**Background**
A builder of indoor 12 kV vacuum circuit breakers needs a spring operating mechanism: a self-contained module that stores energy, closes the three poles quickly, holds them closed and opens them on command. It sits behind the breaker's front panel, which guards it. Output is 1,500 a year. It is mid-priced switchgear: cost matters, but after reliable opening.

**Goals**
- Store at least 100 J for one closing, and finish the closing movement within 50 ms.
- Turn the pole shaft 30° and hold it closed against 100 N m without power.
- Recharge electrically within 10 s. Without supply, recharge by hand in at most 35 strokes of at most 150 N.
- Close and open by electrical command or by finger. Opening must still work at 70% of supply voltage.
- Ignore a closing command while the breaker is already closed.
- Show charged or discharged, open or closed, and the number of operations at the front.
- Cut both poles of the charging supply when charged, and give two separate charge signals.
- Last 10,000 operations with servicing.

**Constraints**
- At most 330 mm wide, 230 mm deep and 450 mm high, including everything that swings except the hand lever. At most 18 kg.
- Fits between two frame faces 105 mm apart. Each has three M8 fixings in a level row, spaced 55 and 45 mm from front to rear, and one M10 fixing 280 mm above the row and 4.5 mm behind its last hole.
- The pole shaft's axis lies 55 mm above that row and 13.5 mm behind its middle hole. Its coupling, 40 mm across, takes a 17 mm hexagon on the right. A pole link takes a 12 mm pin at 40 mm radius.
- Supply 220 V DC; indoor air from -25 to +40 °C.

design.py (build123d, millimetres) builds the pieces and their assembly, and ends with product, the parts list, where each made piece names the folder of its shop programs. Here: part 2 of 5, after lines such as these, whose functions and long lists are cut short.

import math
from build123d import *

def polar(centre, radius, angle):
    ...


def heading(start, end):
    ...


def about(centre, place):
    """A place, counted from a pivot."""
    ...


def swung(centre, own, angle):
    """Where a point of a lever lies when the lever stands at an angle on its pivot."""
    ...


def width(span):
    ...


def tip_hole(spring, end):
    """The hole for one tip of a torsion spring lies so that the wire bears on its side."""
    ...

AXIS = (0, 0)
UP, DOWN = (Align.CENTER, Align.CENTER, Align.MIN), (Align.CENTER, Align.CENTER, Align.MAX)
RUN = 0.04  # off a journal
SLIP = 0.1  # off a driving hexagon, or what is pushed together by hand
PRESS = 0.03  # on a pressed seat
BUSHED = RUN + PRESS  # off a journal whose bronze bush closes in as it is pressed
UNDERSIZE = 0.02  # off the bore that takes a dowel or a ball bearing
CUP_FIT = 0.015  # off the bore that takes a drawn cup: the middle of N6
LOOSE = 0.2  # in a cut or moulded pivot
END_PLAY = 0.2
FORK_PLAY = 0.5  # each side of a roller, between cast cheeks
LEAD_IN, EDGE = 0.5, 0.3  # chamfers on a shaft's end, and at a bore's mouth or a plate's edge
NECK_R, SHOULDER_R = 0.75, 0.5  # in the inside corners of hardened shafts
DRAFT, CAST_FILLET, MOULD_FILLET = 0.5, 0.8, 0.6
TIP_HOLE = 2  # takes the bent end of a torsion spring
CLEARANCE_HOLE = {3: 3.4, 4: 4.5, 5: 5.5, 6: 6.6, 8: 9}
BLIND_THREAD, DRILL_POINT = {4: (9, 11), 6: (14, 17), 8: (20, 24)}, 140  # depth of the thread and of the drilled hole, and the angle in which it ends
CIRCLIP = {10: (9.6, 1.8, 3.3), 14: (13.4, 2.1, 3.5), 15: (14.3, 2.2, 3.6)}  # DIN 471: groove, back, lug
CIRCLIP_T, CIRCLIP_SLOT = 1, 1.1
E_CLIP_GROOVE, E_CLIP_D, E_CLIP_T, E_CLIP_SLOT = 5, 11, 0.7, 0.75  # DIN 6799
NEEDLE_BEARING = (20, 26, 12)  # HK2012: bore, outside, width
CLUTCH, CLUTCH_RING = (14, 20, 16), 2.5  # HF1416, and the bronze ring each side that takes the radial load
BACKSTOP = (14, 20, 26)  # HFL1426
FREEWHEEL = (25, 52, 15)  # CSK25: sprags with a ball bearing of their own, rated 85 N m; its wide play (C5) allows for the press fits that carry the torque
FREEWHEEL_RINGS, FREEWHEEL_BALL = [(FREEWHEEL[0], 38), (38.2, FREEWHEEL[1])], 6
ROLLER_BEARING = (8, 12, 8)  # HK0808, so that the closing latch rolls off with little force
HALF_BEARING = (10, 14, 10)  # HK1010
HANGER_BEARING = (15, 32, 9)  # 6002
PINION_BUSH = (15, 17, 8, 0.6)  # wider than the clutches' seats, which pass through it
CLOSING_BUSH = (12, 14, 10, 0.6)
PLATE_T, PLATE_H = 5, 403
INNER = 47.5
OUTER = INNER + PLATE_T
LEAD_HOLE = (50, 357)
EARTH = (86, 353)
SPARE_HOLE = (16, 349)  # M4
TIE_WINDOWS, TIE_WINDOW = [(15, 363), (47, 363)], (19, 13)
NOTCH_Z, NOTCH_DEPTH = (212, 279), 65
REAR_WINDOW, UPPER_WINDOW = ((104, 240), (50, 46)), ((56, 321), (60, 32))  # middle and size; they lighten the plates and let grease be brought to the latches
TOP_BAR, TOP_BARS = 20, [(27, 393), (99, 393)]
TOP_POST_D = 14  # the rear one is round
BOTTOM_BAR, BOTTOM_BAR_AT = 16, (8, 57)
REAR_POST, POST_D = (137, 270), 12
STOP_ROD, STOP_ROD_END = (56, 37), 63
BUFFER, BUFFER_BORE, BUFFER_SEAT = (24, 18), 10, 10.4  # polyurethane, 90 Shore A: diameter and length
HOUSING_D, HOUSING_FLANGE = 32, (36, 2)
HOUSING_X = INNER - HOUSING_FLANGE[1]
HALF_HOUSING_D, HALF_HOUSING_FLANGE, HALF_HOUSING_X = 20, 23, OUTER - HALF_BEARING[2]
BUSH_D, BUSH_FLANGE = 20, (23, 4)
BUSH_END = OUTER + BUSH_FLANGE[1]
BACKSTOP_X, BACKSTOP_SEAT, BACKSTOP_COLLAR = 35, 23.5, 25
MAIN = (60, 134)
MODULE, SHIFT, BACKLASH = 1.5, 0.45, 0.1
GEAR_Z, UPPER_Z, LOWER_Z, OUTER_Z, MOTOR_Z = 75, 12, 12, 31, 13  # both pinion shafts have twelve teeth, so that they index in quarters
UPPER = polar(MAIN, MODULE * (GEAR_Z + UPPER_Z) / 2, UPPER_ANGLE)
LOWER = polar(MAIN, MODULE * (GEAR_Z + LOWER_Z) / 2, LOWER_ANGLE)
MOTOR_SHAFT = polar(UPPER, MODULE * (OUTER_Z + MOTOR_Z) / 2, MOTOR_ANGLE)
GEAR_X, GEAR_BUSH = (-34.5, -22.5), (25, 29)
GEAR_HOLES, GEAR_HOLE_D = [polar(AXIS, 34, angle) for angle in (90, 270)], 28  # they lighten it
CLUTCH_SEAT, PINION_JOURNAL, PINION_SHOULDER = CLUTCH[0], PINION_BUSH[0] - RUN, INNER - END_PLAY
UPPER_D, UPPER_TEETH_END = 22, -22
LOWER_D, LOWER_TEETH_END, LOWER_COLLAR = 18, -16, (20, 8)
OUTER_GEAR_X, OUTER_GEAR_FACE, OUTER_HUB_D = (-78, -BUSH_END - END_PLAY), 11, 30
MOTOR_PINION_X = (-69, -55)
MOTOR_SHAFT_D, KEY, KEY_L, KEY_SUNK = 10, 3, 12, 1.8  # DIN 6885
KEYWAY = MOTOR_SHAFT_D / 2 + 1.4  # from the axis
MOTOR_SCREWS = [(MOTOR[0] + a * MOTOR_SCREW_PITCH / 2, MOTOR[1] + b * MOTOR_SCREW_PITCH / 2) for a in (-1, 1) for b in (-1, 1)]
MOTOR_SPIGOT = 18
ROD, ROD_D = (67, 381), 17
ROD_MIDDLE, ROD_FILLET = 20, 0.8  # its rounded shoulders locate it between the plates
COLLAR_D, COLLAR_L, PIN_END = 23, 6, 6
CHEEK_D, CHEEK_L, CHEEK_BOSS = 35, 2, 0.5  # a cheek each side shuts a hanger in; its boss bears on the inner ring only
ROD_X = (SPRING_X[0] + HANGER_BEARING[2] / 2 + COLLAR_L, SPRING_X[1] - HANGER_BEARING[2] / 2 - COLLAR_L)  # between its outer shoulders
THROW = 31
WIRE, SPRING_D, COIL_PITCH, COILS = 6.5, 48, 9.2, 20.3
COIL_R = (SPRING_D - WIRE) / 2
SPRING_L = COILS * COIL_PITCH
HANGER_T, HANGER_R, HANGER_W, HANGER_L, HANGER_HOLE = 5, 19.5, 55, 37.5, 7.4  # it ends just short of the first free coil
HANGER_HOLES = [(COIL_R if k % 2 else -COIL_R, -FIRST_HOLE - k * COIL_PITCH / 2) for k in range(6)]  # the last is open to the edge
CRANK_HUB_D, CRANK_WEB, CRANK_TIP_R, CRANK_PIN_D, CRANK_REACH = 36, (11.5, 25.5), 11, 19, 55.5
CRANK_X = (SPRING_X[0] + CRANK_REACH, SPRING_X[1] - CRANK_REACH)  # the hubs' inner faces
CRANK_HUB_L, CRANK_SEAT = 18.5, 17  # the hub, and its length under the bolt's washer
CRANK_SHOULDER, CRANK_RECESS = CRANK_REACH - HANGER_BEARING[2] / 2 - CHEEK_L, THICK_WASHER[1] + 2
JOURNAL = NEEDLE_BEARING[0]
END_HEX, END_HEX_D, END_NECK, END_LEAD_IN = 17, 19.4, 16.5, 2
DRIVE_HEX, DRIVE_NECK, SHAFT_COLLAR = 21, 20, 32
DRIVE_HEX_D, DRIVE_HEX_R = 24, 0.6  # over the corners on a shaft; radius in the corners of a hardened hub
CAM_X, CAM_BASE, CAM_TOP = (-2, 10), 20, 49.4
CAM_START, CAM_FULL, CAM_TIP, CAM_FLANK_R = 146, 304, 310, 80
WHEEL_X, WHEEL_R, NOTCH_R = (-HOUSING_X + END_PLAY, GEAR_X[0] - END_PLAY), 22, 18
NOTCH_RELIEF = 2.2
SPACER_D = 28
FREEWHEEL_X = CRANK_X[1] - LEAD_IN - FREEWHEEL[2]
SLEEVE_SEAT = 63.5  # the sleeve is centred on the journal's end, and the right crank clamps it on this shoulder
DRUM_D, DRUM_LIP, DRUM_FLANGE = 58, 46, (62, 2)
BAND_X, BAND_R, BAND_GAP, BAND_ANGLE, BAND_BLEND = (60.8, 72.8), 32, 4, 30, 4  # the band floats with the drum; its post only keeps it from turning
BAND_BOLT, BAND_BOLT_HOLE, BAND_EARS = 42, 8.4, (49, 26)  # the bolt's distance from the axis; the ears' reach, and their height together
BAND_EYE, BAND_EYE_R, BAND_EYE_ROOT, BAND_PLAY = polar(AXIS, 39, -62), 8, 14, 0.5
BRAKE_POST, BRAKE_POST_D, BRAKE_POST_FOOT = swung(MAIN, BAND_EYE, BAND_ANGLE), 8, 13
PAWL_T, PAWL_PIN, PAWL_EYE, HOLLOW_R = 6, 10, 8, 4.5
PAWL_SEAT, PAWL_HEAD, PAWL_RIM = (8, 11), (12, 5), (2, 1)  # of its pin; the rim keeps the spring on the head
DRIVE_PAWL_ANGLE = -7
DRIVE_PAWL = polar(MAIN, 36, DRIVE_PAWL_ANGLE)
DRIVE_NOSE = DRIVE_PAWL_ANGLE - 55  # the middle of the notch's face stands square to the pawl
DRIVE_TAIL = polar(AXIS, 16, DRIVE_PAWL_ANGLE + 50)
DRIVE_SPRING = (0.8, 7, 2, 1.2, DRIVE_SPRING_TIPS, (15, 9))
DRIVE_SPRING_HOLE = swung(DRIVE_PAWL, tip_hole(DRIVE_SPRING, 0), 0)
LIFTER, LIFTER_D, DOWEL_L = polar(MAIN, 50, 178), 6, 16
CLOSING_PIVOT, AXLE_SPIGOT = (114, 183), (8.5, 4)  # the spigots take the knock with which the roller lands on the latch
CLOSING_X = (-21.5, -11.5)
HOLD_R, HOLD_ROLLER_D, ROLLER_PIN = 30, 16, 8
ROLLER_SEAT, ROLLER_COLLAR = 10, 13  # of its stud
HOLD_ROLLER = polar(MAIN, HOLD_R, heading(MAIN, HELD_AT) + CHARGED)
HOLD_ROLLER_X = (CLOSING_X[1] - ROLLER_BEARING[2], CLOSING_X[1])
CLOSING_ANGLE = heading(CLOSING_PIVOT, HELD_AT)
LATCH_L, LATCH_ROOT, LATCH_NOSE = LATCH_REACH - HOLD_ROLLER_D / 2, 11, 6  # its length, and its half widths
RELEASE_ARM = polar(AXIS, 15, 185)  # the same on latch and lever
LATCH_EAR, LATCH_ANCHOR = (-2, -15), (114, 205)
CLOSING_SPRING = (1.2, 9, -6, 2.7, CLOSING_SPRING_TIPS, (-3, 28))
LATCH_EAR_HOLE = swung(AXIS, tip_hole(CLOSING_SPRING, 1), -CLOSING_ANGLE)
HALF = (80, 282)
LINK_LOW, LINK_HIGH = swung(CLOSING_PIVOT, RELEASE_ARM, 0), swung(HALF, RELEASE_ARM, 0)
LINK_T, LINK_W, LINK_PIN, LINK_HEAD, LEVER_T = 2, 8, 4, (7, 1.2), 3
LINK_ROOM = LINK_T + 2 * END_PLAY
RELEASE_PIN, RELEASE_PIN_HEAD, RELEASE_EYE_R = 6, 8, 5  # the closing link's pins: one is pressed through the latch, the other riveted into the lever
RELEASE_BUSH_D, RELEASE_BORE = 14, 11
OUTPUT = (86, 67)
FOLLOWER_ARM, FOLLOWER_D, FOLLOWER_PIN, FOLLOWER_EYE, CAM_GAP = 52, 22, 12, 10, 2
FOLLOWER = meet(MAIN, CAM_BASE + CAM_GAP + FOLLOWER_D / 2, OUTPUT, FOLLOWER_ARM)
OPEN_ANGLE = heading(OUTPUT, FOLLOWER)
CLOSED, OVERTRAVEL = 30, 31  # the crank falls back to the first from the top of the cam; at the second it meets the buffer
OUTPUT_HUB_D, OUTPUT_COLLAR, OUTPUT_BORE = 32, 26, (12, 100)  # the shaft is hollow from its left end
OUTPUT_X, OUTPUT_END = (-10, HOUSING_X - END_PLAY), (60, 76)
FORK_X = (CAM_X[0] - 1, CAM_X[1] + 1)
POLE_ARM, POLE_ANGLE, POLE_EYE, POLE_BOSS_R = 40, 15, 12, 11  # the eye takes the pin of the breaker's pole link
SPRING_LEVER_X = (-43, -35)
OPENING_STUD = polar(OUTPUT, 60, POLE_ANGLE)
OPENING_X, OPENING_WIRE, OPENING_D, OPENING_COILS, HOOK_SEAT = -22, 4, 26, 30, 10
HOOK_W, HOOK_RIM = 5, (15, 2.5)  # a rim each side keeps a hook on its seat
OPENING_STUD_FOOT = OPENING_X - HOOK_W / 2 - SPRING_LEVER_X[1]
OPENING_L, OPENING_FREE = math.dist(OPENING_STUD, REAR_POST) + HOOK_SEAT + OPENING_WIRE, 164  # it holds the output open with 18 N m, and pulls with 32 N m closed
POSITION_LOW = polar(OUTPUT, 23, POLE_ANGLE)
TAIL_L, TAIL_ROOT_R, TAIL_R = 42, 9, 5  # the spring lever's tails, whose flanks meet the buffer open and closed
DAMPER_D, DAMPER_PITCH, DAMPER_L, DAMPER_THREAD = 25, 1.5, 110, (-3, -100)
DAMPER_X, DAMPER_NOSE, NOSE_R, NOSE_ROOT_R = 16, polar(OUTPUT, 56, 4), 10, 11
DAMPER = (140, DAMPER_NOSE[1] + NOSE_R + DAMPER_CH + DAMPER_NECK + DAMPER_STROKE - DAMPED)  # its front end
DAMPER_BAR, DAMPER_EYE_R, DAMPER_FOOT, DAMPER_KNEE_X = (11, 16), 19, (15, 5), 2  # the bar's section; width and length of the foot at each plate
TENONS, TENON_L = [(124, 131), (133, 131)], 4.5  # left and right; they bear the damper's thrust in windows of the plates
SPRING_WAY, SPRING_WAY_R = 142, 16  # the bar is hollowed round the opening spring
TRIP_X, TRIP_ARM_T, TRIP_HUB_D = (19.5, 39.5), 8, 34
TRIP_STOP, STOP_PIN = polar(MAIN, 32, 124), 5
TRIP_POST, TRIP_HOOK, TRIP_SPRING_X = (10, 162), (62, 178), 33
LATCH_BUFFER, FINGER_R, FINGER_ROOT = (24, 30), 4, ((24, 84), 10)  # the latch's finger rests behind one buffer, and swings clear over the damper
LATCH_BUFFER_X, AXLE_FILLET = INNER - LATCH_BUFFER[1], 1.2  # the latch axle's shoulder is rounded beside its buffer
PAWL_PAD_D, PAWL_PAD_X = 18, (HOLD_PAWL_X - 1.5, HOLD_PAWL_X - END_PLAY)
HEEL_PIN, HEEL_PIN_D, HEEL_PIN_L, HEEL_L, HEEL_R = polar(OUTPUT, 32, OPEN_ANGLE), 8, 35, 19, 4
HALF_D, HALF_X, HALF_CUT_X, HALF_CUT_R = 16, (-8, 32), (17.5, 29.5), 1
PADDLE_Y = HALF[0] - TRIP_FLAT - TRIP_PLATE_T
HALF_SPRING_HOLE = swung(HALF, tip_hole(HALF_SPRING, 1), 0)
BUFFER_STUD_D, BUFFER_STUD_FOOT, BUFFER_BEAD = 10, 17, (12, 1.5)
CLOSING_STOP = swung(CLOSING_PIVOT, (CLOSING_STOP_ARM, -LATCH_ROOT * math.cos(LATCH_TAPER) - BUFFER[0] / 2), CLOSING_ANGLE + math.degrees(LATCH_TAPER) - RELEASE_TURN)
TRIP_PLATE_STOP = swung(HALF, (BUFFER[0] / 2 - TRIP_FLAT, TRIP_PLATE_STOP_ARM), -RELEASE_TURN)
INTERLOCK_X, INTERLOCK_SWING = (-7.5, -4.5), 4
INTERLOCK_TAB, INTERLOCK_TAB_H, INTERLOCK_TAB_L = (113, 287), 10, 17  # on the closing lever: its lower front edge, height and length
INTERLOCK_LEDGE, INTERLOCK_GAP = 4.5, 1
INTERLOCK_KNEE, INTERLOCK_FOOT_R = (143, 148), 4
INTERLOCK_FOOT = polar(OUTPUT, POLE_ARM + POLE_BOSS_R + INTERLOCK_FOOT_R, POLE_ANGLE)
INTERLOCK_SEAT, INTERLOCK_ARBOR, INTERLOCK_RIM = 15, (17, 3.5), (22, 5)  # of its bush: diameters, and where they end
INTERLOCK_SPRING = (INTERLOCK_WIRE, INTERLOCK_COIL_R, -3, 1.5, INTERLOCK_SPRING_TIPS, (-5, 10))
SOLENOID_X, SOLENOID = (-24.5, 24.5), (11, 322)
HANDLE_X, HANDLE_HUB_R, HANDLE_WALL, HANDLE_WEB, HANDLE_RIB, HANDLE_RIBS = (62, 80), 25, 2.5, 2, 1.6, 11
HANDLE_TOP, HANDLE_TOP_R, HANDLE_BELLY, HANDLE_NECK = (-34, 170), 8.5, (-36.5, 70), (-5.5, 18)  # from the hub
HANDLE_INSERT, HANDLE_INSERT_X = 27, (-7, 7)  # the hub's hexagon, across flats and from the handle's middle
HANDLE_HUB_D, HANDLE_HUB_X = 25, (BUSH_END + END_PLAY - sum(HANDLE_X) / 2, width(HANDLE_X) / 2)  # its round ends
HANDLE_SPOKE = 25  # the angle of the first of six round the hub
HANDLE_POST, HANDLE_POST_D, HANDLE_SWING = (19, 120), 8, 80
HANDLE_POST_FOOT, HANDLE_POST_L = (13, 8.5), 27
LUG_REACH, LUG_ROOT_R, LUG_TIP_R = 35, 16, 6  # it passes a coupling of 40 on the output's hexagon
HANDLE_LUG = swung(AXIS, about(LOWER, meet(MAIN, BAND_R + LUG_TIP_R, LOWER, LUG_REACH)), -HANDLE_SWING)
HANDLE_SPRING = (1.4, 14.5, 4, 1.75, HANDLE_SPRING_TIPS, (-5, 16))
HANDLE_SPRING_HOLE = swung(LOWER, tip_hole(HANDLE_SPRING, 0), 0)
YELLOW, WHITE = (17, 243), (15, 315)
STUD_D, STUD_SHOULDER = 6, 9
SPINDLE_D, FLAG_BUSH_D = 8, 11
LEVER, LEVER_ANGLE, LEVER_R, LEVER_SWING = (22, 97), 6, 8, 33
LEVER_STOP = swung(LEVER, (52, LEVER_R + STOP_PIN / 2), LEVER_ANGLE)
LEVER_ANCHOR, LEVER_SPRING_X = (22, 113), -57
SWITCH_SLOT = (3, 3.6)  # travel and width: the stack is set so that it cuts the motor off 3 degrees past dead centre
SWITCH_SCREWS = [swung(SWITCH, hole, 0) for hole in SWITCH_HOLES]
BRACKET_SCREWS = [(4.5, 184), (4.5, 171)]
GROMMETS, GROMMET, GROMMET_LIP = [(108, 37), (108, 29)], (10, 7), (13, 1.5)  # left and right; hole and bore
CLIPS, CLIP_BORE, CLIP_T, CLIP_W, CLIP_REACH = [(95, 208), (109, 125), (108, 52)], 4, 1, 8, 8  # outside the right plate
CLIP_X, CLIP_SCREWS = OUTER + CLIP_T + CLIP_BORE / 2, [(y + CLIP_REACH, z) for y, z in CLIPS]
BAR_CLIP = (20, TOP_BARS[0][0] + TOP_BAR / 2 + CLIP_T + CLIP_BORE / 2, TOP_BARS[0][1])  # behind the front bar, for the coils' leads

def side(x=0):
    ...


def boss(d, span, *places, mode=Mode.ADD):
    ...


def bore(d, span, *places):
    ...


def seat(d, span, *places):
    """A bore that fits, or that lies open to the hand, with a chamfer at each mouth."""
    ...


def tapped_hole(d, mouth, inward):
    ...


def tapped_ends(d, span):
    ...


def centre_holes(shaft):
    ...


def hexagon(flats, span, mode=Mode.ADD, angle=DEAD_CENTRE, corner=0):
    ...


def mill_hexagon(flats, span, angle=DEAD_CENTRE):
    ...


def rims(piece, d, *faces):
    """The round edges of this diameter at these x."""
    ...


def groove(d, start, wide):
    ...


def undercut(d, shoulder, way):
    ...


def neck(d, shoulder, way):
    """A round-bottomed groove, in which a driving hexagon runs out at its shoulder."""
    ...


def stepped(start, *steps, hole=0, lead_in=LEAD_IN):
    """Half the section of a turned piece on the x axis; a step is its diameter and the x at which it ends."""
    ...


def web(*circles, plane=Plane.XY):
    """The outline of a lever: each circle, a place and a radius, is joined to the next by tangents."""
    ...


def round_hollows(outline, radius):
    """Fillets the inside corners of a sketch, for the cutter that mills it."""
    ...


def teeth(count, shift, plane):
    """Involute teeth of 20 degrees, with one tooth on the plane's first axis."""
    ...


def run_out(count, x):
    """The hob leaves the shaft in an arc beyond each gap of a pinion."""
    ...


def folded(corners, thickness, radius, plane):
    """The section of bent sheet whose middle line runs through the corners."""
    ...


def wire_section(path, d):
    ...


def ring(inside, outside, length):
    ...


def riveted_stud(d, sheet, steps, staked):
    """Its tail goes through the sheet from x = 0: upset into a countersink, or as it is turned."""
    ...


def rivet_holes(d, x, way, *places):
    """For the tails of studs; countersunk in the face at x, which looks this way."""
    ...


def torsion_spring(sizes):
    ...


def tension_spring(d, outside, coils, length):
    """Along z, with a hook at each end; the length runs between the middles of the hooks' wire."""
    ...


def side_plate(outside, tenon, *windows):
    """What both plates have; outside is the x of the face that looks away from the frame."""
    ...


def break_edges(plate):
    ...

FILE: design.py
def make_left_plate():
    through = (0, PLATE_T)
    with BuildPart() as plate:
        add(side_plate(0, TENONS[0], REAR_WINDOW))
        seat(BUSH_D, through, UPPER)
        seat(MOTOR_SPIGOT, through, MOTOR_SHAFT)
        bore(CLEARANCE_HOLE[5], through, *MOTOR_SCREWS)
        seat(CLEARANCE_HOLE[8], through, LEAD_HOLE)
        bore(GROMMET[0], through, GROMMETS[0])
        seat(FLAG_BUSH_D - 1, through, WHITE)
        seat(LIFTER_D - UNDERSIZE, through, LIFTER)
        seat(STOP_PIN - UNDERSIZE, through, LEVER_STOP)
        rivet_holes(STUD_D, PLATE_T, 1, YELLOW, LEVER)
        bore(5, through, EARTH, LATCH_ANCHOR)  # M5
        bore(4, through, SPARE_HOLE, LEVER_ANCHOR, *BRACKET_SCREWS)  # M4
        rivet_holes(BUFFER_STUD_D, 0, -1, CLOSING_STOP)
        with BuildSketch(side()):
            with Locations(*SWITCH_SCREWS):
                SlotCenterToCenter(*SWITCH_SLOT, rotation=90)
        extrude(amount=PLATE_T, mode=Mode.SUBTRACT)
        break_edges(plate)
    return plate.part


def make_right_plate():
    through = (0, PLATE_T)
    with BuildPart() as plate:
        add(side_plate(PLATE_T, TENONS[1], REAR_WINDOW, UPPER_WINDOW))
        with BuildSketch(side()):
            with Locations((0, sum(NOTCH_Z) / 2)):
                RectangleRounded(2 * NOTCH_DEPTH, width(NOTCH_Z), 24)
            with Locations(*TIE_WINDOWS):
                RectangleRounded(*TIE_WINDOW, 1.5)
        extrude(amount=PLATE_T, mode=Mode.SUBTRACT)
        fillet(plate.edges().filter_by(Axis.X).group_by(Axis.Y)[0].filter_by_position(Axis.Z, NOTCH_Z[0] - 1, NOTCH_Z[1] + 1), 6)
        seat(BACKSTOP_SEAT, through, UPPER)
        seat(STOP_PIN - UNDERSIZE, through, TRIP_STOP)
        bore(TIP_HOLE, through, HALF_SPRING_HOLE)
        with Locations(Plane((PLATE_T, *HANDLE_SPRING_HOLE), z_dir=(1, 0, 0))):
            CounterSinkHole(TIP_HOLE / 2, TIP_HOLE, PLATE_T, 90)  # clears the bend of the spring's tip
        bore(GROMMET[0], through, GROMMETS[1])
        rivet_holes(HANDLE_POST_D, 0, -1, HANDLE_POST)
        rivet_holes(BRAKE_POST_D, 0, -1, BRAKE_POST)
        rivet_holes(BUFFER_STUD_D, PLATE_T, 1, TRIP_PLATE_STOP)
        bore(4, through, TRIP_POST, *CLIP_SCREWS)  # M4
        break_edges(plate)
    return plate.part


def square_bar(size, thread):
    with BuildPart() as bar:
        Box(2 * INNER, size, size)
        tapped_ends(thread, (-INNER, INNER))
    return bar.part


def make_top_bar():
    with BuildPart() as bar:
        add(square_bar(TOP_BAR, 8))
        tapped_hole(4, (BAR_CLIP[0] - CLIP_REACH, TOP_BAR / 2, 0), (0, -1, 0))
    return bar.part


def make_top_post():
    with BuildPart() as post:
        revolve(stepped(-INNER, (TOP_POST_D, INNER)), Axis.X)
        tapped_ends(8, (-INNER, INNER))
    return post.part


def make_bottom_bar():
    return square_bar(BOTTOM_BAR, 6)


def make_rear_post():
    aside = HOOK_W / 2 + HOOK_RIM[1]
    with BuildPart() as post:
        revolve(stepped(-INNER, (POST_D, OPENING_X - aside), (HOOK_RIM[0], OPENING_X + aside), (POST_D, LATCH_BUFFER_X), (BUFFER_SEAT, INNER)), Axis.X)
        groove(HOOK_SEAT, OPENING_X - HOOK_W / 2, HOOK_W)
        tapped_ends(6, (-INNER, INNER))
    return post.part


def make_stop_rod():
    with BuildPart() as rod:
        revolve(stepped(-STOP_ROD_END, (6, -INNER), (BUFFER_SEAT, BUFFER[1] - INNER), (POST_D, INNER), (6, STOP_ROD_END)), Axis.X)  # M6 ends, which run out in the plates
    return rod.part


def buffer_tube(d, length):
    with BuildPart() as buffer:
        boss(d, (0, length))
        bore(BUFFER_BORE, (0, length))
    return buffer.part


def make_buffer():
    return buffer_tube(*BUFFER)


def make_latch_buffer():
    return buffer_tube(*LATCH_BUFFER)


def make_buffer_stud(staked=True):  # the buffer is stretched over its bead
    bead = BUFFER_STUD_FOOT + BUFFER[1]
    return riveted_stud(BUFFER_STUD_D, PLATE_T, [(BUFFER_STUD_D + 4, BUFFER_STUD_FOOT), (BUFFER_SEAT, bead), (BUFFER_BEAD[0], bead + BUFFER_BEAD[1])], staked)


def make_latch_axle():
    spigot, end, shoulder = AXLE_SPIGOT[0] - RUN, INNER + AXLE_SPIGOT[1], LATCH_BUFFER_X - AXLE_FILLET
    with BuildPart() as axle:
        revolve(stepped(-end, (spigot, -INNER), (CLOSING_BUSH[0] - BUSHED, INTERLOCK_RIM[1] + END_PLAY / 2), (15, shoulder), (BUFFER_SEAT, INNER), (spigot, end), lead_in=EDGE), Axis.X)
        fillet(rims(axle, BUFFER_SEAT, shoulder), AXLE_FILLET)
        tapped_ends(6, (-end, end))
    return axle.part


def make_latch_sleeve():
    return ring(CLOSING_BUSH[0], 15, CLOSING_X[0] - END_PLAY / 2 + INNER)


def make_spring_rod():
    left, right = ROD_X
    end, held = HANGER_BEARING[0], HANGER_BEARING[2] + 2 * COLLAR_L
    d, shoulder = ROD_D - SLIP, INNER - END_PLAY
    with BuildPart() as rod:
        revolve(stepped(left - held - PIN_END, (end, left), (d, -shoulder), (ROD_MIDDLE, shoulder), (d, right), (end, right + held + PIN_END), lead_in=1), Axis.X)
        chamfer(rims(rod, d, left, right), EDGE)
        fillet(rims(rod, d, -shoulder, shoulder), ROD_FILLET)
        for way, x in ((-1, left), (1, right)):
            groove(CIRCLIP[end][0], x + way * held, way * CIRCLIP_SLOT)
        centre_holes(rod)
    return rod.part


def make_bearing_housing():  # this bore and the next three are honed to size once the housing is pressed into its plate
    with BuildPart() as housing:
        revolve(stepped(0, HOUSING_FLANGE, (HOUSING_D + PRESS, NEEDLE_BEARING[2]), hole=NEEDLE_BEARING[1] - CUP_FIT), Axis.X)
    return housing.part


def make_half_shaft_housing():
    with BuildPart() as housing:
        revolve(stepped(0, (HALF_HOUSING_FLANGE, INNER - HALF_HOUSING_X), (HALF_HOUSING_D + PRESS, HALF_BEARING[2]), hole=HALF_BEARING[1] - CUP_FIT), Axis.X)
    return housing.part


def make_pinion_sleeve():
    with BuildPart() as sleeve:
        revolve(stepped(0, (BUSH_D + PRESS, PLATE_T), (BUSH_FLANGE[0], PLATE_T + BUSH_FLANGE[1]), hole=PINION_BUSH[1], lead_in=EDGE), Axis.X)
    return sleeve.part


def make_backstop_housing():
    with BuildPart() as housing:
        revolve(stepped(0, (BACKSTOP_COLLAR, INNER - BACKSTOP_X), (BACKSTOP_SEAT + 2 * PRESS, BACKSTOP[2]), hole=BACKSTOP[1] - CUP_FIT), Axis.X)  # knurled in the plate
    return housing.part


# Charging shaft and closing springs


def make_charging_shaft():
    left, right = CRANK_X[0] - CRANK_SEAT + 0.5, CRANK_X[1] + CRANK_SEAT - 0.5
    steps = (JOURNAL, WHEEL_X[0]), (DRIVE_HEX_D, WHEEL_X[1]), (GEAR_BUSH[0] - BUSHED, GEAR_X[1] + END_PLAY), (SHAFT_COLLAR, CAM_X[0]), (DRIVE_HEX_D, CAM_X[1]), (JOURNAL, SLEEVE_SEAT)
    with BuildPart() as shaft:
        revolve(stepped(left, (END_HEX_D, CRANK_X[0]), *steps, (END_HEX_D, right), lead_in=END_LEAD_IN), Axis.X)
        for span in (WHEEL_X, CAM_X):
            mill_hexagon(DRIVE_HEX - SLIP, span)
        for span in ((left, CRANK_X[0]), (SLEEVE_SEAT, right)):
            mill_hexagon(END_HEX + PRESS, span)  # hardened and ground; the cranks are pressed on
        neck(DRIVE_NECK, WHEEL_X[1], -1)
        neck(DRIVE_NECK, CAM_X[0], 1)
        neck(END_NECK, CRANK_X[0], -1)
        neck(END_NECK, SLEEVE_SEAT, 1)
        undercut(JOURNAL, WHEEL_X[0], -1)
        undercut(GEAR_BUSH[0], GEAR_X[1] + END_PLAY, -1)
        undercut(JOURNAL, CAM_X[1], 1)
        tapped_ends(8, (left, right))
    return shaft.part


def make_freewheel_sleeve():
    with BuildPart() as sleeve:
        revolve(stepped(FREEWHEEL_X, (FREEWHEEL[0] + UNDERSIZE, CRANK_X[1]), lead_in=EDGE), Axis.X)
        bore(JOURNAL + RUN, (FREEWHEEL_X, SLEEVE_SEAT))
        chamfer(rims(sleeve, JOURNAL + RUN, FREEWHEEL_X), EDGE)
        hexagon(END_HEX + SLIP, (SLEEVE_SEAT, CRANK_X[1]), Mode.SUBTRACT, corner=DRIVE_HEX_R)
    return sleeve.part


def make_freewheel_ring(outer):
    with BuildPart() as race:
        add(make_bearing_ring(*FREEWHEEL_RINGS[outer], FREEWHEEL))
        with Locations((0, 0, FREEWHEEL[2] / 2)):
            Torus(FREEWHEEL_RINGS[0][1] / 2, (FREEWHEEL_BALL + outer * LOOSE) / 2, mode=Mode.SUBTRACT if outer else Mode.ADD)
    return race.part


def make_brake_drum():
    lip, bearing_seat = FREEWHEEL_X + FREEWHEEL[2], FREEWHEEL[1] - PRESS
    with BuildPart() as drum:
        revolve(stepped(FREEWHEEL_X, (DRUM_D, lip), (DRUM_FLANGE[0], lip + DRUM_FLANGE[1]), hole=DRUM_LIP), Axis.X)
        bore(bearing_seat, (FREEWHEEL_X, lip))
        chamfer(rims(drum, bearing_seat, FREEWHEEL_X), EDGE)
    return drum.part


def band_blank():
    with BuildPart() as blank:
        with BuildSketch(side()) as outline:
            Circle(BAND_R)
            RectangleRounded(*BAND_EARS, 1, align=(Align.MIN, Align.CENTER))
            add(web((AXIS, BAND_EYE_ROOT), (BAND_EYE, BAND_EYE_R)))
            round_hollows(outline, BAND_BLEND)
        extrude(amount=width(BAND_X))
        bore(DRUM_D, (0, width(BAND_X)))
    return blank.part


def make_brake_band():
    through = (0, width(BAND_X))
    with BuildPart() as band:
        add(band_blank())
        chamfer(rims(band, DRUM_D, *through), EDGE)
        bore(BRAKE_POST_D + BAND_PLAY, through, BAND_EYE)
        Box(through[1], BAND_EARS[0], BAND_GAP, align=(Align.MIN, Align.MIN, Align.CENTER), mode=Mode.SUBTRACT)
        with Locations((through[1] / 2, BAND_BOLT, 0)):
            Cylinder(BAND_BOLT_HOLE / 2, BAND_EARS[1], align=UP, mode=Mode.SUBTRACT)
            Cylinder(8 / 2, BAND_EARS[1], align=DOWN, mode=Mode.SUBTRACT)  # M8
    return band.part


def make_brake_post(staked=True):
    return riveted_stud(BRAKE_POST_D, PLATE_T, [(BRAKE_POST_FOOT, BAND_X[0] - END_PLAY - OUTER), (BRAKE_POST_D, BAND_X[1] + 1 - OUTER)], staked)


def make_closing_cam():
    flank = polar(AXIS, CAM_BASE - CAM_FLANK_R, CAM_START)
    behind, lift = CAM_FLANK_R - CAM_BASE, CAM_TOP - CAM_BASE
    nose = polar(AXIS, lift * (behind - lift / 2) / (behind * (1 - math.cos(math.radians(CAM_FULL - CAM_START))) - lift), CAM_FULL)
    blend = polar(flank, CAM_FLANK_R, heading(flank, nose))
    start, full, tip, heel = polar(AXIS, CAM_BASE, CAM_START), polar(AXIS, CAM_TOP, CAM_FULL), polar(AXIS, CAM_TOP, CAM_TIP), polar(AXIS, CAM_BASE, 328)
    with BuildPart() as cam:
        with BuildSketch(side()) as outline:
            with BuildLine():
                ThreePointArc(heel, (0, CAM_BASE), start)
                RadiusArc(start, blend, -CAM_FLANK_R)
                RadiusArc(blend, full, -math.dist(nose, full))
                RadiusArc(full, tip, -CAM_TOP)
                ThreePointArc(tip, polar(AXIS, 31, 309), heel)  # the follower falls back through this recess
            make_face()
            fillet([outline.vertices().sort_by_distance((*corner, 0))[0] for corner in (tip, heel)], 2)
        extrude(amount=width(CAM_X))
        hexagon(DRIVE_HEX, (0, width(CAM_X)), Mode.SUBTRACT, corner=DRIVE_HEX_R)
        seat(ROLLER_SEAT, (0, width(CAM_X)), about(MAIN, HOLD_ROLLER))
    return cam.part


def make_holding_roller():
    return ring(ROLLER_BEARING[1] - CUP_FIT, HOLD_ROLLER_D, width(HOLD_ROLLER_X))


def make_roller_stud():
    clip, shoulder = HOLD_ROLLER_X[0] - END_PLAY, HOLD_ROLLER_X[1] + END_PLAY
    with BuildPart() as stud:
        revolve(stepped(clip - 2, (ROLLER_PIN, shoulder), (ROLLER_COLLAR, CAM_X[0]), (ROLLER_SEAT + PRESS, CAM_X[1]), lead_in=EDGE), Axis.X)
        groove(E_CLIP_GROOVE, clip, -E_CLIP_SLOT)
        undercut(ROLLER_PIN, shoulder, -1)
        undercut(ROLLER_SEAT, CAM_X[0], 1)
    return stud.part


def make_drive_wheel():
    with BuildPart() as wheel:
        with BuildSketch(side()):
            Circle(WHEEL_R)
            with Locations(Location(polar(AXIS, NOTCH_R, DRIVE_NOSE), DRIVE_NOSE)):
                Rectangle(WHEEL_R, WHEEL_R, align=Align.MIN, mode=Mode.SUBTRACT)
                Circle(NOTCH_RELIEF, align=(Align.CENTER, Align.MIN), mode=Mode.SUBTRACT)
        extrude(amount=width(WHEEL_X))
        hexagon(DRIVE_HEX, (0, width(WHEEL_X)), Mode.SUBTRACT, corner=DRIVE_HEX_R)
    return wheel.part


def make_large_gear():
    through = (0, width(GEAR_X))
    with BuildPart() as gear:
        extrude(teeth(GEAR_Z, -SHIFT, side()), amount=width(GEAR_X))
        seat(GEAR_BUSH[1], through)
        seat(PAWL_SEAT[0], through, about(MAIN, DRIVE_PAWL))
        bore(TIP_HOLE, through, about(MAIN, DRIVE_SPRING_HOLE))
        seat(GEAR_HOLE_D, through, *GEAR_HOLES)
    return gear.part


def make_gear_bush():
    return ring(GEAR_BUSH[0], GEAR_BUSH[1] + PRESS, width(GEAR_X))


def make_drive_pawl():
    shaft = about(DRIVE_PAWL, MAIN)
    toe, top = (polar(shaft, radius, DRIVE_NOSE + 0.1) for radius in (NOTCH_R, WHEEL_R + 2))  # the nose lies flat on the notch
    with BuildPart() as pawl:
        with BuildSketch(side()) as outline:
            Polygon(toe, top, polar(AXIS, PAWL_EYE, DRIVE_PAWL_ANGLE - 65), AXIS, align=None)
            fillet(outline.vertices().sort_by_distance((*toe, 0))[:2], 1.2)
            add(web((AXIS, PAWL_EYE), (DRIVE_TAIL, 2.5)))
            round_hollows(outline, HOLLOW_R)
        extrude(amount=PAWL_T)
        seat(PAWL_PIN, (0, PAWL_T))
        bore(TIP_HOLE, (0, PAWL_T), tip_hole(DRIVE_SPRING, 1))
    return pawl.part


def pawl_pin(d, pawl, shank, head):
    """The shank is pressed in, and the spring lies round the head; each is a diameter and a length."""
    journal = pawl + 2 * END_PLAY
    rim = journal + head[1]
    with BuildPart() as pin:
        revolve(stepped(-shank[1], (shank[0] + PRESS, 0), (d - RUN, journal), (head[0], rim), (head[0] + 2 * PAWL_RIM[0], rim + PAWL_RIM[1]), lead_in=EDGE), Axis.X)
        fillet(rims(pin, head[0], rim), SHOULDER_R)
        undercut(d, journal, -1)
    return pin.part


def make_pawl_pin():
    return pawl_pin(PAWL_PIN, PAWL_T, PAWL_SEAT, PAWL_HEAD)


def make_drive_pawl_spring():
    return torsion_spring(DRIVE_SPRING)


def make_cam_spacer():
    return ring(JOURNAL + 0.1, SPACER_D, TRIP_X[0] - CAM_X[1] - END_PLAY)


def make_shaft_spacer():
    return ring(JOURNAL + 0.1, SPACER_D, HOUSING_X - TRIP_X[1] - 2 * END_PLAY)


def make_spring_crank():
    pin, end = (0, THROW), HANGER_BEARING[0]
    clip = CRANK_SHOULDER + CHEEK_L + HANGER_BEARING[2] + COLLAR_L
    with BuildPart() as crank:
        extrude(web((AXIS, CRANK_HUB_D / 2), (pin, CRANK_TIP_R), plane=side(CRANK_WEB[0])), amount=width(CRANK_WEB))
        with BuildSketch(Plane.XZ):
            Polygon((CRANK_WEB[1], THROW - CRANK_TIP_R), (CRANK_HUB_L, 0), (CRANK_HUB_L, -CRANK_HUB_D), (CRANK_WEB[1], -CRANK_HUB_D), align=None)
        extrude(amount=CRANK_HUB_D, both=True, mode=Mode.SUBTRACT)
        boss(CRANK_HUB_D - 2, (0, CRANK_WEB[0]))
        section = stepped(CRANK_WEB[0] + 2, (CRANK_PIN_D, CRANK_SHOULDER), (end, clip), (CIRCLIP[end][0], clip + CIRCLIP_SLOT), (end, clip + PIN_END), lead_in=1)
        revolve(Pos(0, *pin) * section, Axis((0, *pin), (1, 0, 0)))
        fillet(rims(crank, CRANK_PIN_D, CRANK_WEB[1]), 1.2)
        fillet(rims(crank, CRANK_HUB_D - 2, CRANK_WEB[0]), CAST_FILLET)
        hexagon(END_HEX, (0, CRANK_SEAT), Mode.SUBTRACT, 90)
        bore(CRANK_RECESS, (CRANK_SEAT, CRANK_WEB[1]))  # the spring passes over the bolt
    return crank.part


def make_spring_hanger():
    through = (-HANGER_T / 2, HANGER_T / 2)
    with BuildPart() as hanger:
        with BuildSketch(side()):
            for way in (-1, 1):
                add(web((AXIS, HANGER_R), ((way * (HANGER_W / 2 - 5), -10), 5)))
            with Locations((0, -8)):
                RectangleRounded(HANGER_W, HANGER_L - 8, 2, align=(Align.CENTER, Align.MAX))
            with Locations(HANGER_HOLES[-1]):
                Circle(HANGER_HOLE / 2, mode=Mode.SUBTRACT)
        extrude(amount=HANGER_T / 2, both=True)
        seat(HANGER_BEARING[1] - UNDERSIZE, through)
        seat(HANGER_HOLE, through, *HANGER_HOLES[:-1])
    return hanger.part


def make_hanger_cheek(*more):
    with BuildPart() as cheek:
        revolve(stepped(0, (CRANK_PIN_D, CHEEK_BOSS), (CHEEK_D, CHEEK_L), *more, hole=HANGER_BEARING[0] + SLIP, lead_in=EDGE), Axis.X)
    return cheek.part


def make_hanger_collar():
    return make_hanger_cheek((COLLAR_D, COLLAR_L))


def make_closing_spring():
    with BuildPart() as spring:
        with BuildLine():
            coils = Helix(COIL_PITCH, SPRING_L, COIL_R)
        sweep(wire_section(coils, WIRE), coils, is_frenet=True)
    return spring.part


# Motor and hand drives


def journal_lead_in(way):
    """A cone leads from the clutch's seat up to the journal, and spares the lining of the bush."""
    with Locations(Plane((way * BUSH_END, 0, 0), z_dir=(-way, 0, 0))):
        Cone(CLUTCH_SEAT / 2, PINION_JOURNAL / 2, LEAD_IN, align=UP)


def make_upper_pinion_shaft():
    shoulder = BACKSTOP_X - END_PLAY
    steps = (CLUTCH_SEAT, LEAD_IN - BUSH_END), (PINION_JOURNAL, UPPER_TEETH_END), (UPPER_D, shoulder), (CLUTCH_SEAT, BACKSTOP_X + BACKSTOP[2] + 1)
    with BuildPart() as shaft:
        revolve(stepped(OUTER_GEAR_X[0] - 3.5, *steps), Axis.X)
        journal_lead_in(-1)
        extrude(teeth(UPPER_Z, SHIFT, side(-PINION_SHOULDER)), amount=UPPER_TEETH_END + PINION_SHOULDER)
        run_out(UPPER_Z, UPPER_TEETH_END)
        undercut(PINION_BUSH[0], -PINION_SHOULDER, -1)
        undercut(CLUTCH_SEAT, shoulder, 1)
        groove(CIRCLIP[CLUTCH_SEAT][0], OUTER_GEAR_X[0], -CIRCLIP_SLOT)
        centre_holes(shaft)
    return shaft.part


def make_lower_pinion_shaft():
    steps = (PINION_JOURNAL, LOWER_TEETH_END), (LOWER_D, PINION_SHOULDER - LOWER_COLLAR[1]), (LOWER_COLLAR[0], PINION_SHOULDER), (PINION_JOURNAL, BUSH_END - LEAD_IN), (CLUTCH_SEAT, HANDLE_X[1] + 3.5)
    with BuildPart() as shaft:
        revolve(stepped(-BUSH_END - 3, *steps), Axis.X)
        journal_lead_in(1)
        extrude(teeth(LOWER_Z, SHIFT, side(-PINION_SHOULDER)), amount=LOWER_TEETH_END + PINION_SHOULDER)
        run_out(LOWER_Z, LOWER_TEETH_END)
        for way in (-1, 1):
            undercut(PINION_BUSH[0], way * PINION_SHOULDER, way)
        groove(CIRCLIP[CLUTCH_SEAT][0], HANDLE_X[1] + END_PLAY, CIRCLIP_SLOT)
        centre_holes(shaft)
    return shaft.part


def make_outer_gear():
    length = width(OUTER_GEAR_X)
    with BuildPart() as gear:
        extrude(teeth(OUTER_Z, -SHIFT, side(length - OUTER_GEAR_FACE)), amount=OUTER_GEAR_FACE)
        boss(OUTER_HUB_D, (0, length))
        chamfer(rims(gear, OUTER_HUB_D, 0, length - OUTER_GEAR_FACE), 1)
        seat(CLUTCH[1] - CUP_FIT, (0, length))
    return gear.part


def make_clutch_ring():
    return ring(CLUTCH_SEAT + BUSHED, CLUTCH[1] - CUP_FIT + PRESS, CLUTCH_RING)

def make_motor_pinion():
    length = width(MOTOR_PINION_X)
    with BuildPart() as pinion:
        extrude(teeth(MOTOR_Z, SHIFT, side()), amount=length)
        seat(MOTOR_SHAFT_D, (0, length))
        Box(length, KEYWAY, KEY, align=(Align.MIN, Align.MIN, Align.CENTER), mode=Mode.SUBTRACT)
    return pinion.part


def handle_insert():
    with BuildPart() as insert:
        boss(HANDLE_HUB_D, HANDLE_HUB_X)
        hexagon(HANDLE_INSERT, HANDLE_INSERT_X, angle=0)
        fillet(rims(insert, HANDLE_HUB_D, *HANDLE_INSERT_X), 0.4)
    return insert.part


def make_handle():
    half = width(HANDLE_X) / 2
    post = about(LOWER, HANDLE_POST)
    with BuildSketch() as grip:
        with BuildLine():
            front = ThreePointArc(polar(AXIS, HANDLE_HUB_R - 0.1, 190), HANDLE_BELLY, polar(HANDLE_TOP, HANDLE_TOP_R, 180))
            back = ThreePointArc(HANDLE_NECK, polar(post, HANDLE_POST_D / 2, 192), polar(HANDLE_TOP, HANDLE_TOP_R, 0))  # rests on the post
            ThreePointArc(front @ 1, polar(HANDLE_TOP, HANDLE_TOP_R, 90), back @ 1)
            Line(front @ 0, back @ 0)
        make_face()
    zigzag = [(front.trim(0.1, 1), back)[k % 2] @ (k / HANDLE_RIBS) for k in range(HANDLE_RIBS + 1)]
    with BuildSketch(side()) as outline:
        add(grip.sketch)
        Circle(HANDLE_HUB_R)
        add(web((AXIS, LUG_ROOT_R), (HANDLE_LUG, LUG_TIP_R)))  # meets the brake's band at the end of the stroke
        fillet([outline.vertices().sort_by_distance(edge @ 0)[0] for edge in (front, back)], 6)
    with BuildSketch(side(-half)) as pockets:
        add(grip.sketch)
        offset(amount=-HANDLE_WALL)
        add(web(*[((corner.X, corner.Y), HANDLE_RIB / 2) for corner in zigzag]), mode=Mode.SUBTRACT)
        add(web((AXIS, LUG_ROOT_R - HANDLE_WALL), (HANDLE_LUG, LUG_TIP_R - HANDLE_WALL)))
        Circle(HANDLE_HUB_R - HANDLE_WALL + HANDLE_RIB, mode=Mode.SUBTRACT)
        Circle(HANDLE_HUB_R - HANDLE_WALL)
        with PolarLocations(0, 6, HANDLE_SPOKE):
            Rectangle(HANDLE_HUB_R - HANDLE_WALL + 1, HANDLE_RIB, align=(Align.MIN, Align.CENTER), mode=Mode.SUBTRACT)
        Circle(HANDLE_INSERT / 2 + 4, mode=Mode.SUBTRACT)
    rounded = [offset(offset(face, -MOULD_FILLET), MOULD_FILLET).face() for face in pockets.sketch.faces().filter_by(lambda face: face.area > 15)]
    with BuildPart() as cores:
        extrude(rounded, amount=half - HANDLE_WEB / 2, taper=DRAFT)
        fillet(cores.edges().group_by(Axis.X)[-1], HANDLE_RIB / 4)
        mirror(about=side())
    with BuildPart() as handle:
        extrude(outline.sketch, amount=half, taper=DRAFT)
        fillet(handle.edges().group_by(Axis.X)[-1], HANDLE_WALL / 2)
        mirror(about=side())
        add(cores.part, mode=Mode.SUBTRACT)
        add(handle_insert(), mode=Mode.SUBTRACT)
    return handle.part


def make_handle_hub():
    with BuildPart() as hub:
        add(handle_insert())
        seat(CLUTCH[1] - CUP_FIT, HANDLE_HUB_X)
    return hub.part


def make_handle_post(staked=True):
    return riveted_stud(HANDLE_POST_D, PLATE_T, [HANDLE_POST_FOOT, (HANDLE_POST_D, HANDLE_POST_L)], staked)


def make_handle_spring():
    return torsion_spring(HANDLE_SPRING)


# Closing release


def make_closing_latch():
    through = (0, width(CLOSING_X))
    with BuildPart() as latch:
        with BuildSketch(side()) as outline:
            Polygon((0, -LATCH_ROOT), (LATCH_L + 1, -LATCH_NOSE), (LATCH_L + 1, LATCH_NOSE), (0, LATCH_ROOT), align=None)
            Circle(LATCH_L, mode=Mode.INTERSECT)  # the face lies about the pivot, so that the roller's thrust gives no moment
            fillet(outline.vertices().sort_by(Axis.X)[-3:].filter_by(lambda corner: abs(corner.Y) > 1), 1)
            add(web((AXIS, LATCH_ROOT), (LATCH_EAR, 3.5)))
            round_hollows(outline, HOLLOW_R)
        extrude(amount=width(CLOSING_X))
        seat(CLOSING_BUSH[1], through)
        seat(RELEASE_PIN, through, swung(AXIS, RELEASE_ARM, -CLOSING_ANGLE))
        bore(TIP_HOLE, through, LATCH_EAR_HOLE)
    return latch.part


def make_closing_latch_spring():
    return torsion_spring(CLOSING_SPRING)


def make_closing_link():
    ends = (AXIS, (math.dist(LINK_LOW, LINK_HIGH), 0))
    with BuildPart() as link:
        extrude(web(*[(end, LINK_W / 2) for end in ends], plane=side()), amount=LINK_T)
        boss(2 * RELEASE_EYE_R, (0, LINK_T), *ends)
        bore(RELEASE_PIN + SLIP, (0, LINK_T), *ends)
    return link.part


def headed_pin(d, pressed, head):
    with BuildPart() as pin:
        revolve(stepped(-pressed, (d + PRESS, LINK_ROOM), (head, LINK_ROOM + LINK_HEAD[1]), lead_in=EDGE), Axis.X)
    return pin.part


def make_link_pin():
    return headed_pin(LINK_PIN, LEVER_T, LINK_HEAD[0])


def make_latch_pin():
    return headed_pin(RELEASE_PIN, width(CLOSING_X), RELEASE_PIN_HEAD)


def make_lever_rivet(staked=True):
    return riveted_stud(LINK_PIN, LEVER_T, [(RELEASE_PIN, LINK_ROOM), (RELEASE_PIN_HEAD, LINK_ROOM + LINK_HEAD[1])], staked)


def make_closing_lever():
    face, height = PADDLE_Y - HALF[0], SOLENOID[1] - HALF[1]
    root, middle = face + 2 * LEVER_T, face + LEVER_T / 2
    tab, sill = about(HALF, INTERLOCK_TAB)
    bend, top = tab - LEVER_T, sill + INTERLOCK_TAB_H
    with BuildPart() as lever:
        with BuildSketch(side()):
            add(web((AXIS, 11), (about(HALF, LINK_HIGH), 6)))
            Polygon((root, 0), (5, -9), (bend - 6, sill), (bend, sill), (bend, top), (bend - 6, top), (10, top + 10), (10, height + 8), (root, height + 8), align=None)
        extrude(amount=LEVER_T)
        extrude(folded([(LEVER_T / 2, bend - 1), (LEVER_T / 2, tab + LEVER_T / 2), (INTERLOCK_TAB_L, tab + LEVER_T / 2)], LEVER_T, LEVER_T, Plane.XY.offset(sill)), amount=INTERLOCK_TAB_H, dir=(0, 0, 1))
        extrude(folded([(LEVER_T / 2, root + 1), (LEVER_T / 2, middle), (-16, middle)], LEVER_T, LEVER_T, Plane.XY.offset(height - 8)), amount=16, dir=(0, 0, 1))
        bore(RELEASE_BUSH_D, (0, LEVER_T))
        rivet_holes(LINK_PIN, 0, -1, about(HALF, LINK_HIGH))
    return lever.part


def make_closing_lever_bush():
    with BuildPart() as bush:
        revolve(stepped(END_PLAY - HALF_HOUSING_X, (HALF_D, CLOSING_X[1] - LEVER_T), (RELEASE_BUSH_D + PRESS, HALF_X[0] - END_PLAY), hole=RELEASE_BORE, lead_in=EDGE), Axis.X)
    return bush.part


def make_interlock_lever():
    face, sill = about(CLOSING_PIVOT, INTERLOCK_TAB)
    back, ledge, top = face + INTERLOCK_LEDGE, sill - INTERLOCK_GAP, sill + 8
    prop = [(-8, 0), (8, 0), (back, ledge - 15), (back, ledge), (face, ledge), (face, top), (face - 5, top)]  # its finger stops against the tab
    with BuildPart() as lever:
        with BuildSketch(side()) as outline:
            Polygon(*prop, align=None, rotation=INTERLOCK_SWING)
            fillet(outline.vertices().sort_by(Axis.Y)[-2:], 2)
            add(web((AXIS, 8), (about(CLOSING_PIVOT, INTERLOCK_KNEE), 5), (about(CLOSING_PIVOT, INTERLOCK_FOOT), INTERLOCK_FOOT_R)))
            Circle(INTERLOCK_SEAT / 2 + 4)
        extrude(amount=width(INTERLOCK_X))
        bore(INTERLOCK_SEAT, (0, width(INTERLOCK_X)))
        bore(TIP_HOLE, (0, width(INTERLOCK_X)), tip_hole(INTERLOCK_SPRING, 0))
    return lever.part


def make_interlock_bush():
    with BuildPart() as bush:
        revolve(stepped(CLOSING_X[1] + END_PLAY / 2, (INTERLOCK_SEAT + PRESS, INTERLOCK_X[1]), INTERLOCK_ARBOR, INTERLOCK_RIM, hole=CLOSING_BUSH[0]), Axis.X)
    return bush.part


def make_interlock_spring():
    return torsion_spring(INTERLOCK_SPRING)


# Output and trip


def make_output_shaft():
    left, (hollow, deep) = -HOUSING_X - NEEDLE_BEARING[2], OUTPUT_BORE
    steps = (JOURNAL, SPRING_LEVER_X[0]), (DRIVE_HEX_D, SPRING_LEVER_X[1]), (OUTPUT_COLLAR, OUTPUT_X[0]), (DRIVE_HEX_D, OUTPUT_X[1]), (JOURNAL, OUTPUT_END[1])
    with BuildPart() as shaft:
        revolve(stepped(left, *steps, lead_in=1), Axis.X)
        chamfer(rims(shaft, DRIVE_HEX_D, SPRING_LEVER_X[0], OUTPUT_X[1]), LEAD_IN)
        for span in (SPRING_LEVER_X, OUTPUT_X):
            mill_hexagon(DRIVE_HEX + PRESS, span, 0)  # hardened and ground; lever and crank are pressed on
        mill_hexagon(END_HEX - SLIP, OUTPUT_END, 0)  # for the coupling of the breaker's pole shaft
        neck(DRIVE_NECK, SPRING_LEVER_X[1], -1)
        neck(DRIVE_NECK, OUTPUT_X[0], 1)
        undercut(JOURNAL, SPRING_LEVER_X[0], -1)
        undercut(JOURNAL, OUTPUT_X[1], 1)
        centre_holes(shaft)
        with BuildSketch(Plane.XY.shift_origin((left, 0, 0))):
            Polygon((0, 0), (deep + hollow / 2 / math.tan(math.radians(DRILL_POINT / 2)), 0), (deep, hollow / 2), (0, hollow / 2), align=None)
        revolve(axis=Axis.X, mode=Mode.SUBTRACT)
        chamfer(rims(shaft, hollow, left), LEAD_IN)
    return shaft.part


def make_output_crank():
    hub, roller, eye = (AXIS, OUTPUT_HUB_D / 2 + 1), about(OUTPUT, FOLLOWER), polar(AXIS, POLE_ARM, POLE_ANGLE)
    with BuildPart() as crank:
        boss(OUTPUT_HUB_D, OUTPUT_X)
        with BuildSketch(side(OUTPUT_X[0])) as arms:
            add(web((AXIS, 12), (polar(AXIS, 38, OPEN_ANGLE - 8), 8), (roller, FOLLOWER_EYE)))  # cranked round the cam's stud
            add(web(hub, (eye, POLE_BOSS_R)))
            round_hollows(arms, 3)
        extrude(amount=FORK_X[0] - OUTPUT_X[0])
        with BuildSketch(side(FORK_X[1])) as arms:
            add(web(hub, (roller, FOLLOWER_EYE)))
            add(web((AXIS, NOSE_ROOT_R), (about(OUTPUT, DAMPER_NOSE), NOSE_R)))
            round_hollows(arms, HOLLOW_R)
        extrude(amount=PAWL_PAD_X[0] - FORK_X[1])
        fillet(rims(crank, OUTPUT_HUB_D, *FORK_X, PAWL_PAD_X[0]), CAST_FILLET)
        boss(PAWL_PAD_D, PAWL_PAD_X, roller)
        hexagon(DRIVE_HEX, OUTPUT_X, Mode.SUBTRACT, 0, DRIVE_HEX_R)
        bore(FOLLOWER_PIN, OUTPUT_X, roller)
        bore(POLE_EYE, (OUTPUT_X[0], FORK_X[0]), eye)
        bore(HEEL_PIN_D - UNDERSIZE, (FORK_X[1], PAWL_PAD_X[0]), about(OUTPUT, HEEL_PIN))
    return crank.part


def make_follower_roller():
    return ring(FOLLOWER_PIN + PRESS + RUN, FOLLOWER_D, width(FORK_X) - 2 * FORK_PLAY)


def make_spring_lever():
    stud, through = about(OUTPUT, OPENING_STUD), (0, width(SPRING_LEVER_X))
    aside = math.degrees(math.acos((TAIL_ROOT_R - TAIL_R) / TAIL_L) - math.acos((TAIL_ROOT_R + BUFFER[0] / 2) / math.dist(OUTPUT, STOP_ROD)))
    with BuildPart() as lever:
        with BuildSketch(side()) as outline:
            Circle(OUTPUT_HUB_D / 2 + 2)
            add(web((AXIS, TAIL_ROOT_R + 1), (stud, TAIL_ROOT_R)))
            for turn in (-aside, aside + OVERTRAVEL):
                add(web((AXIS, TAIL_ROOT_R), (polar(AXIS, TAIL_L, heading(OUTPUT, STOP_ROD) + turn), TAIL_R)))
            round_hollows(outline, 3)
        extrude(amount=through[1])
        hexagon(DRIVE_HEX, through, Mode.SUBTRACT, 0, DRIVE_HEX_R)
        rivet_holes(HOOK_SEAT, 0, -1, stud)
        bore(LINK_PIN, through, about(OUTPUT, POSITION_LOW))
    return lever.part


def make_damper_bar():
    (left, _), (right, _), (wide, thick), eye = *TENONS, DAMPER_BAR, (DAMPER_X, DAMPER[0])
    with BuildPart() as bar:
        with BuildSketch() as outline:
            add(web(((DAMPER_KNEE_X, left), wide / 2), (eye, DAMPER_EYE_R)))
            for way, y, start, outer in ((-1, left, DAMPER_KNEE_X, Align.MIN), (1, right, DAMPER_X, Align.MAX)):
                with Locations((way * INNER, y)):
                    Rectangle(INNER - way * start, wide, align=(outer, Align.CENTER))
                    Rectangle(*DAMPER_FOOT[::-1], align=(outer, Align.CENTER))
            round_hollows(outline, 1.5)
            with Locations((-INNER, left), (INNER, right)):
                Rectangle(2 * TENON_L, wide)
            with Locations((OPENING_X, SPRING_WAY)):
                Circle(SPRING_WAY_R, mode=Mode.SUBTRACT)
        extrude(amount=thick / 2, both=True)
        with Locations(eye):
            Hole(DAMPER_D / 2)  # M25 x 1.5
        for way, y in ((-1, left), (1, right)):
            tapped_hole(6, (way * (INNER + TENON_L), y, 0), (-way, 0, 0))
    return bar.part


def make_lever_spacer():
    return ring(JOURNAL + 0.1, SPACER_D, HOUSING_X + SPRING_LEVER_X[0] - END_PLAY)


def make_opening_stud(staked=True):
    head = OPENING_STUD_FOOT + HOOK_W
    return riveted_stud(HOOK_SEAT, width(SPRING_LEVER_X), [(HOOK_RIM[0], OPENING_STUD_FOOT), (HOOK_SEAT, head), (HOOK_RIM[0], head + HOOK_RIM[1])], staked)


def make_opening_spring():
    return tension_spring(OPENING_WIRE, OPENING_D, OPENING_COILS, OPENING_L)
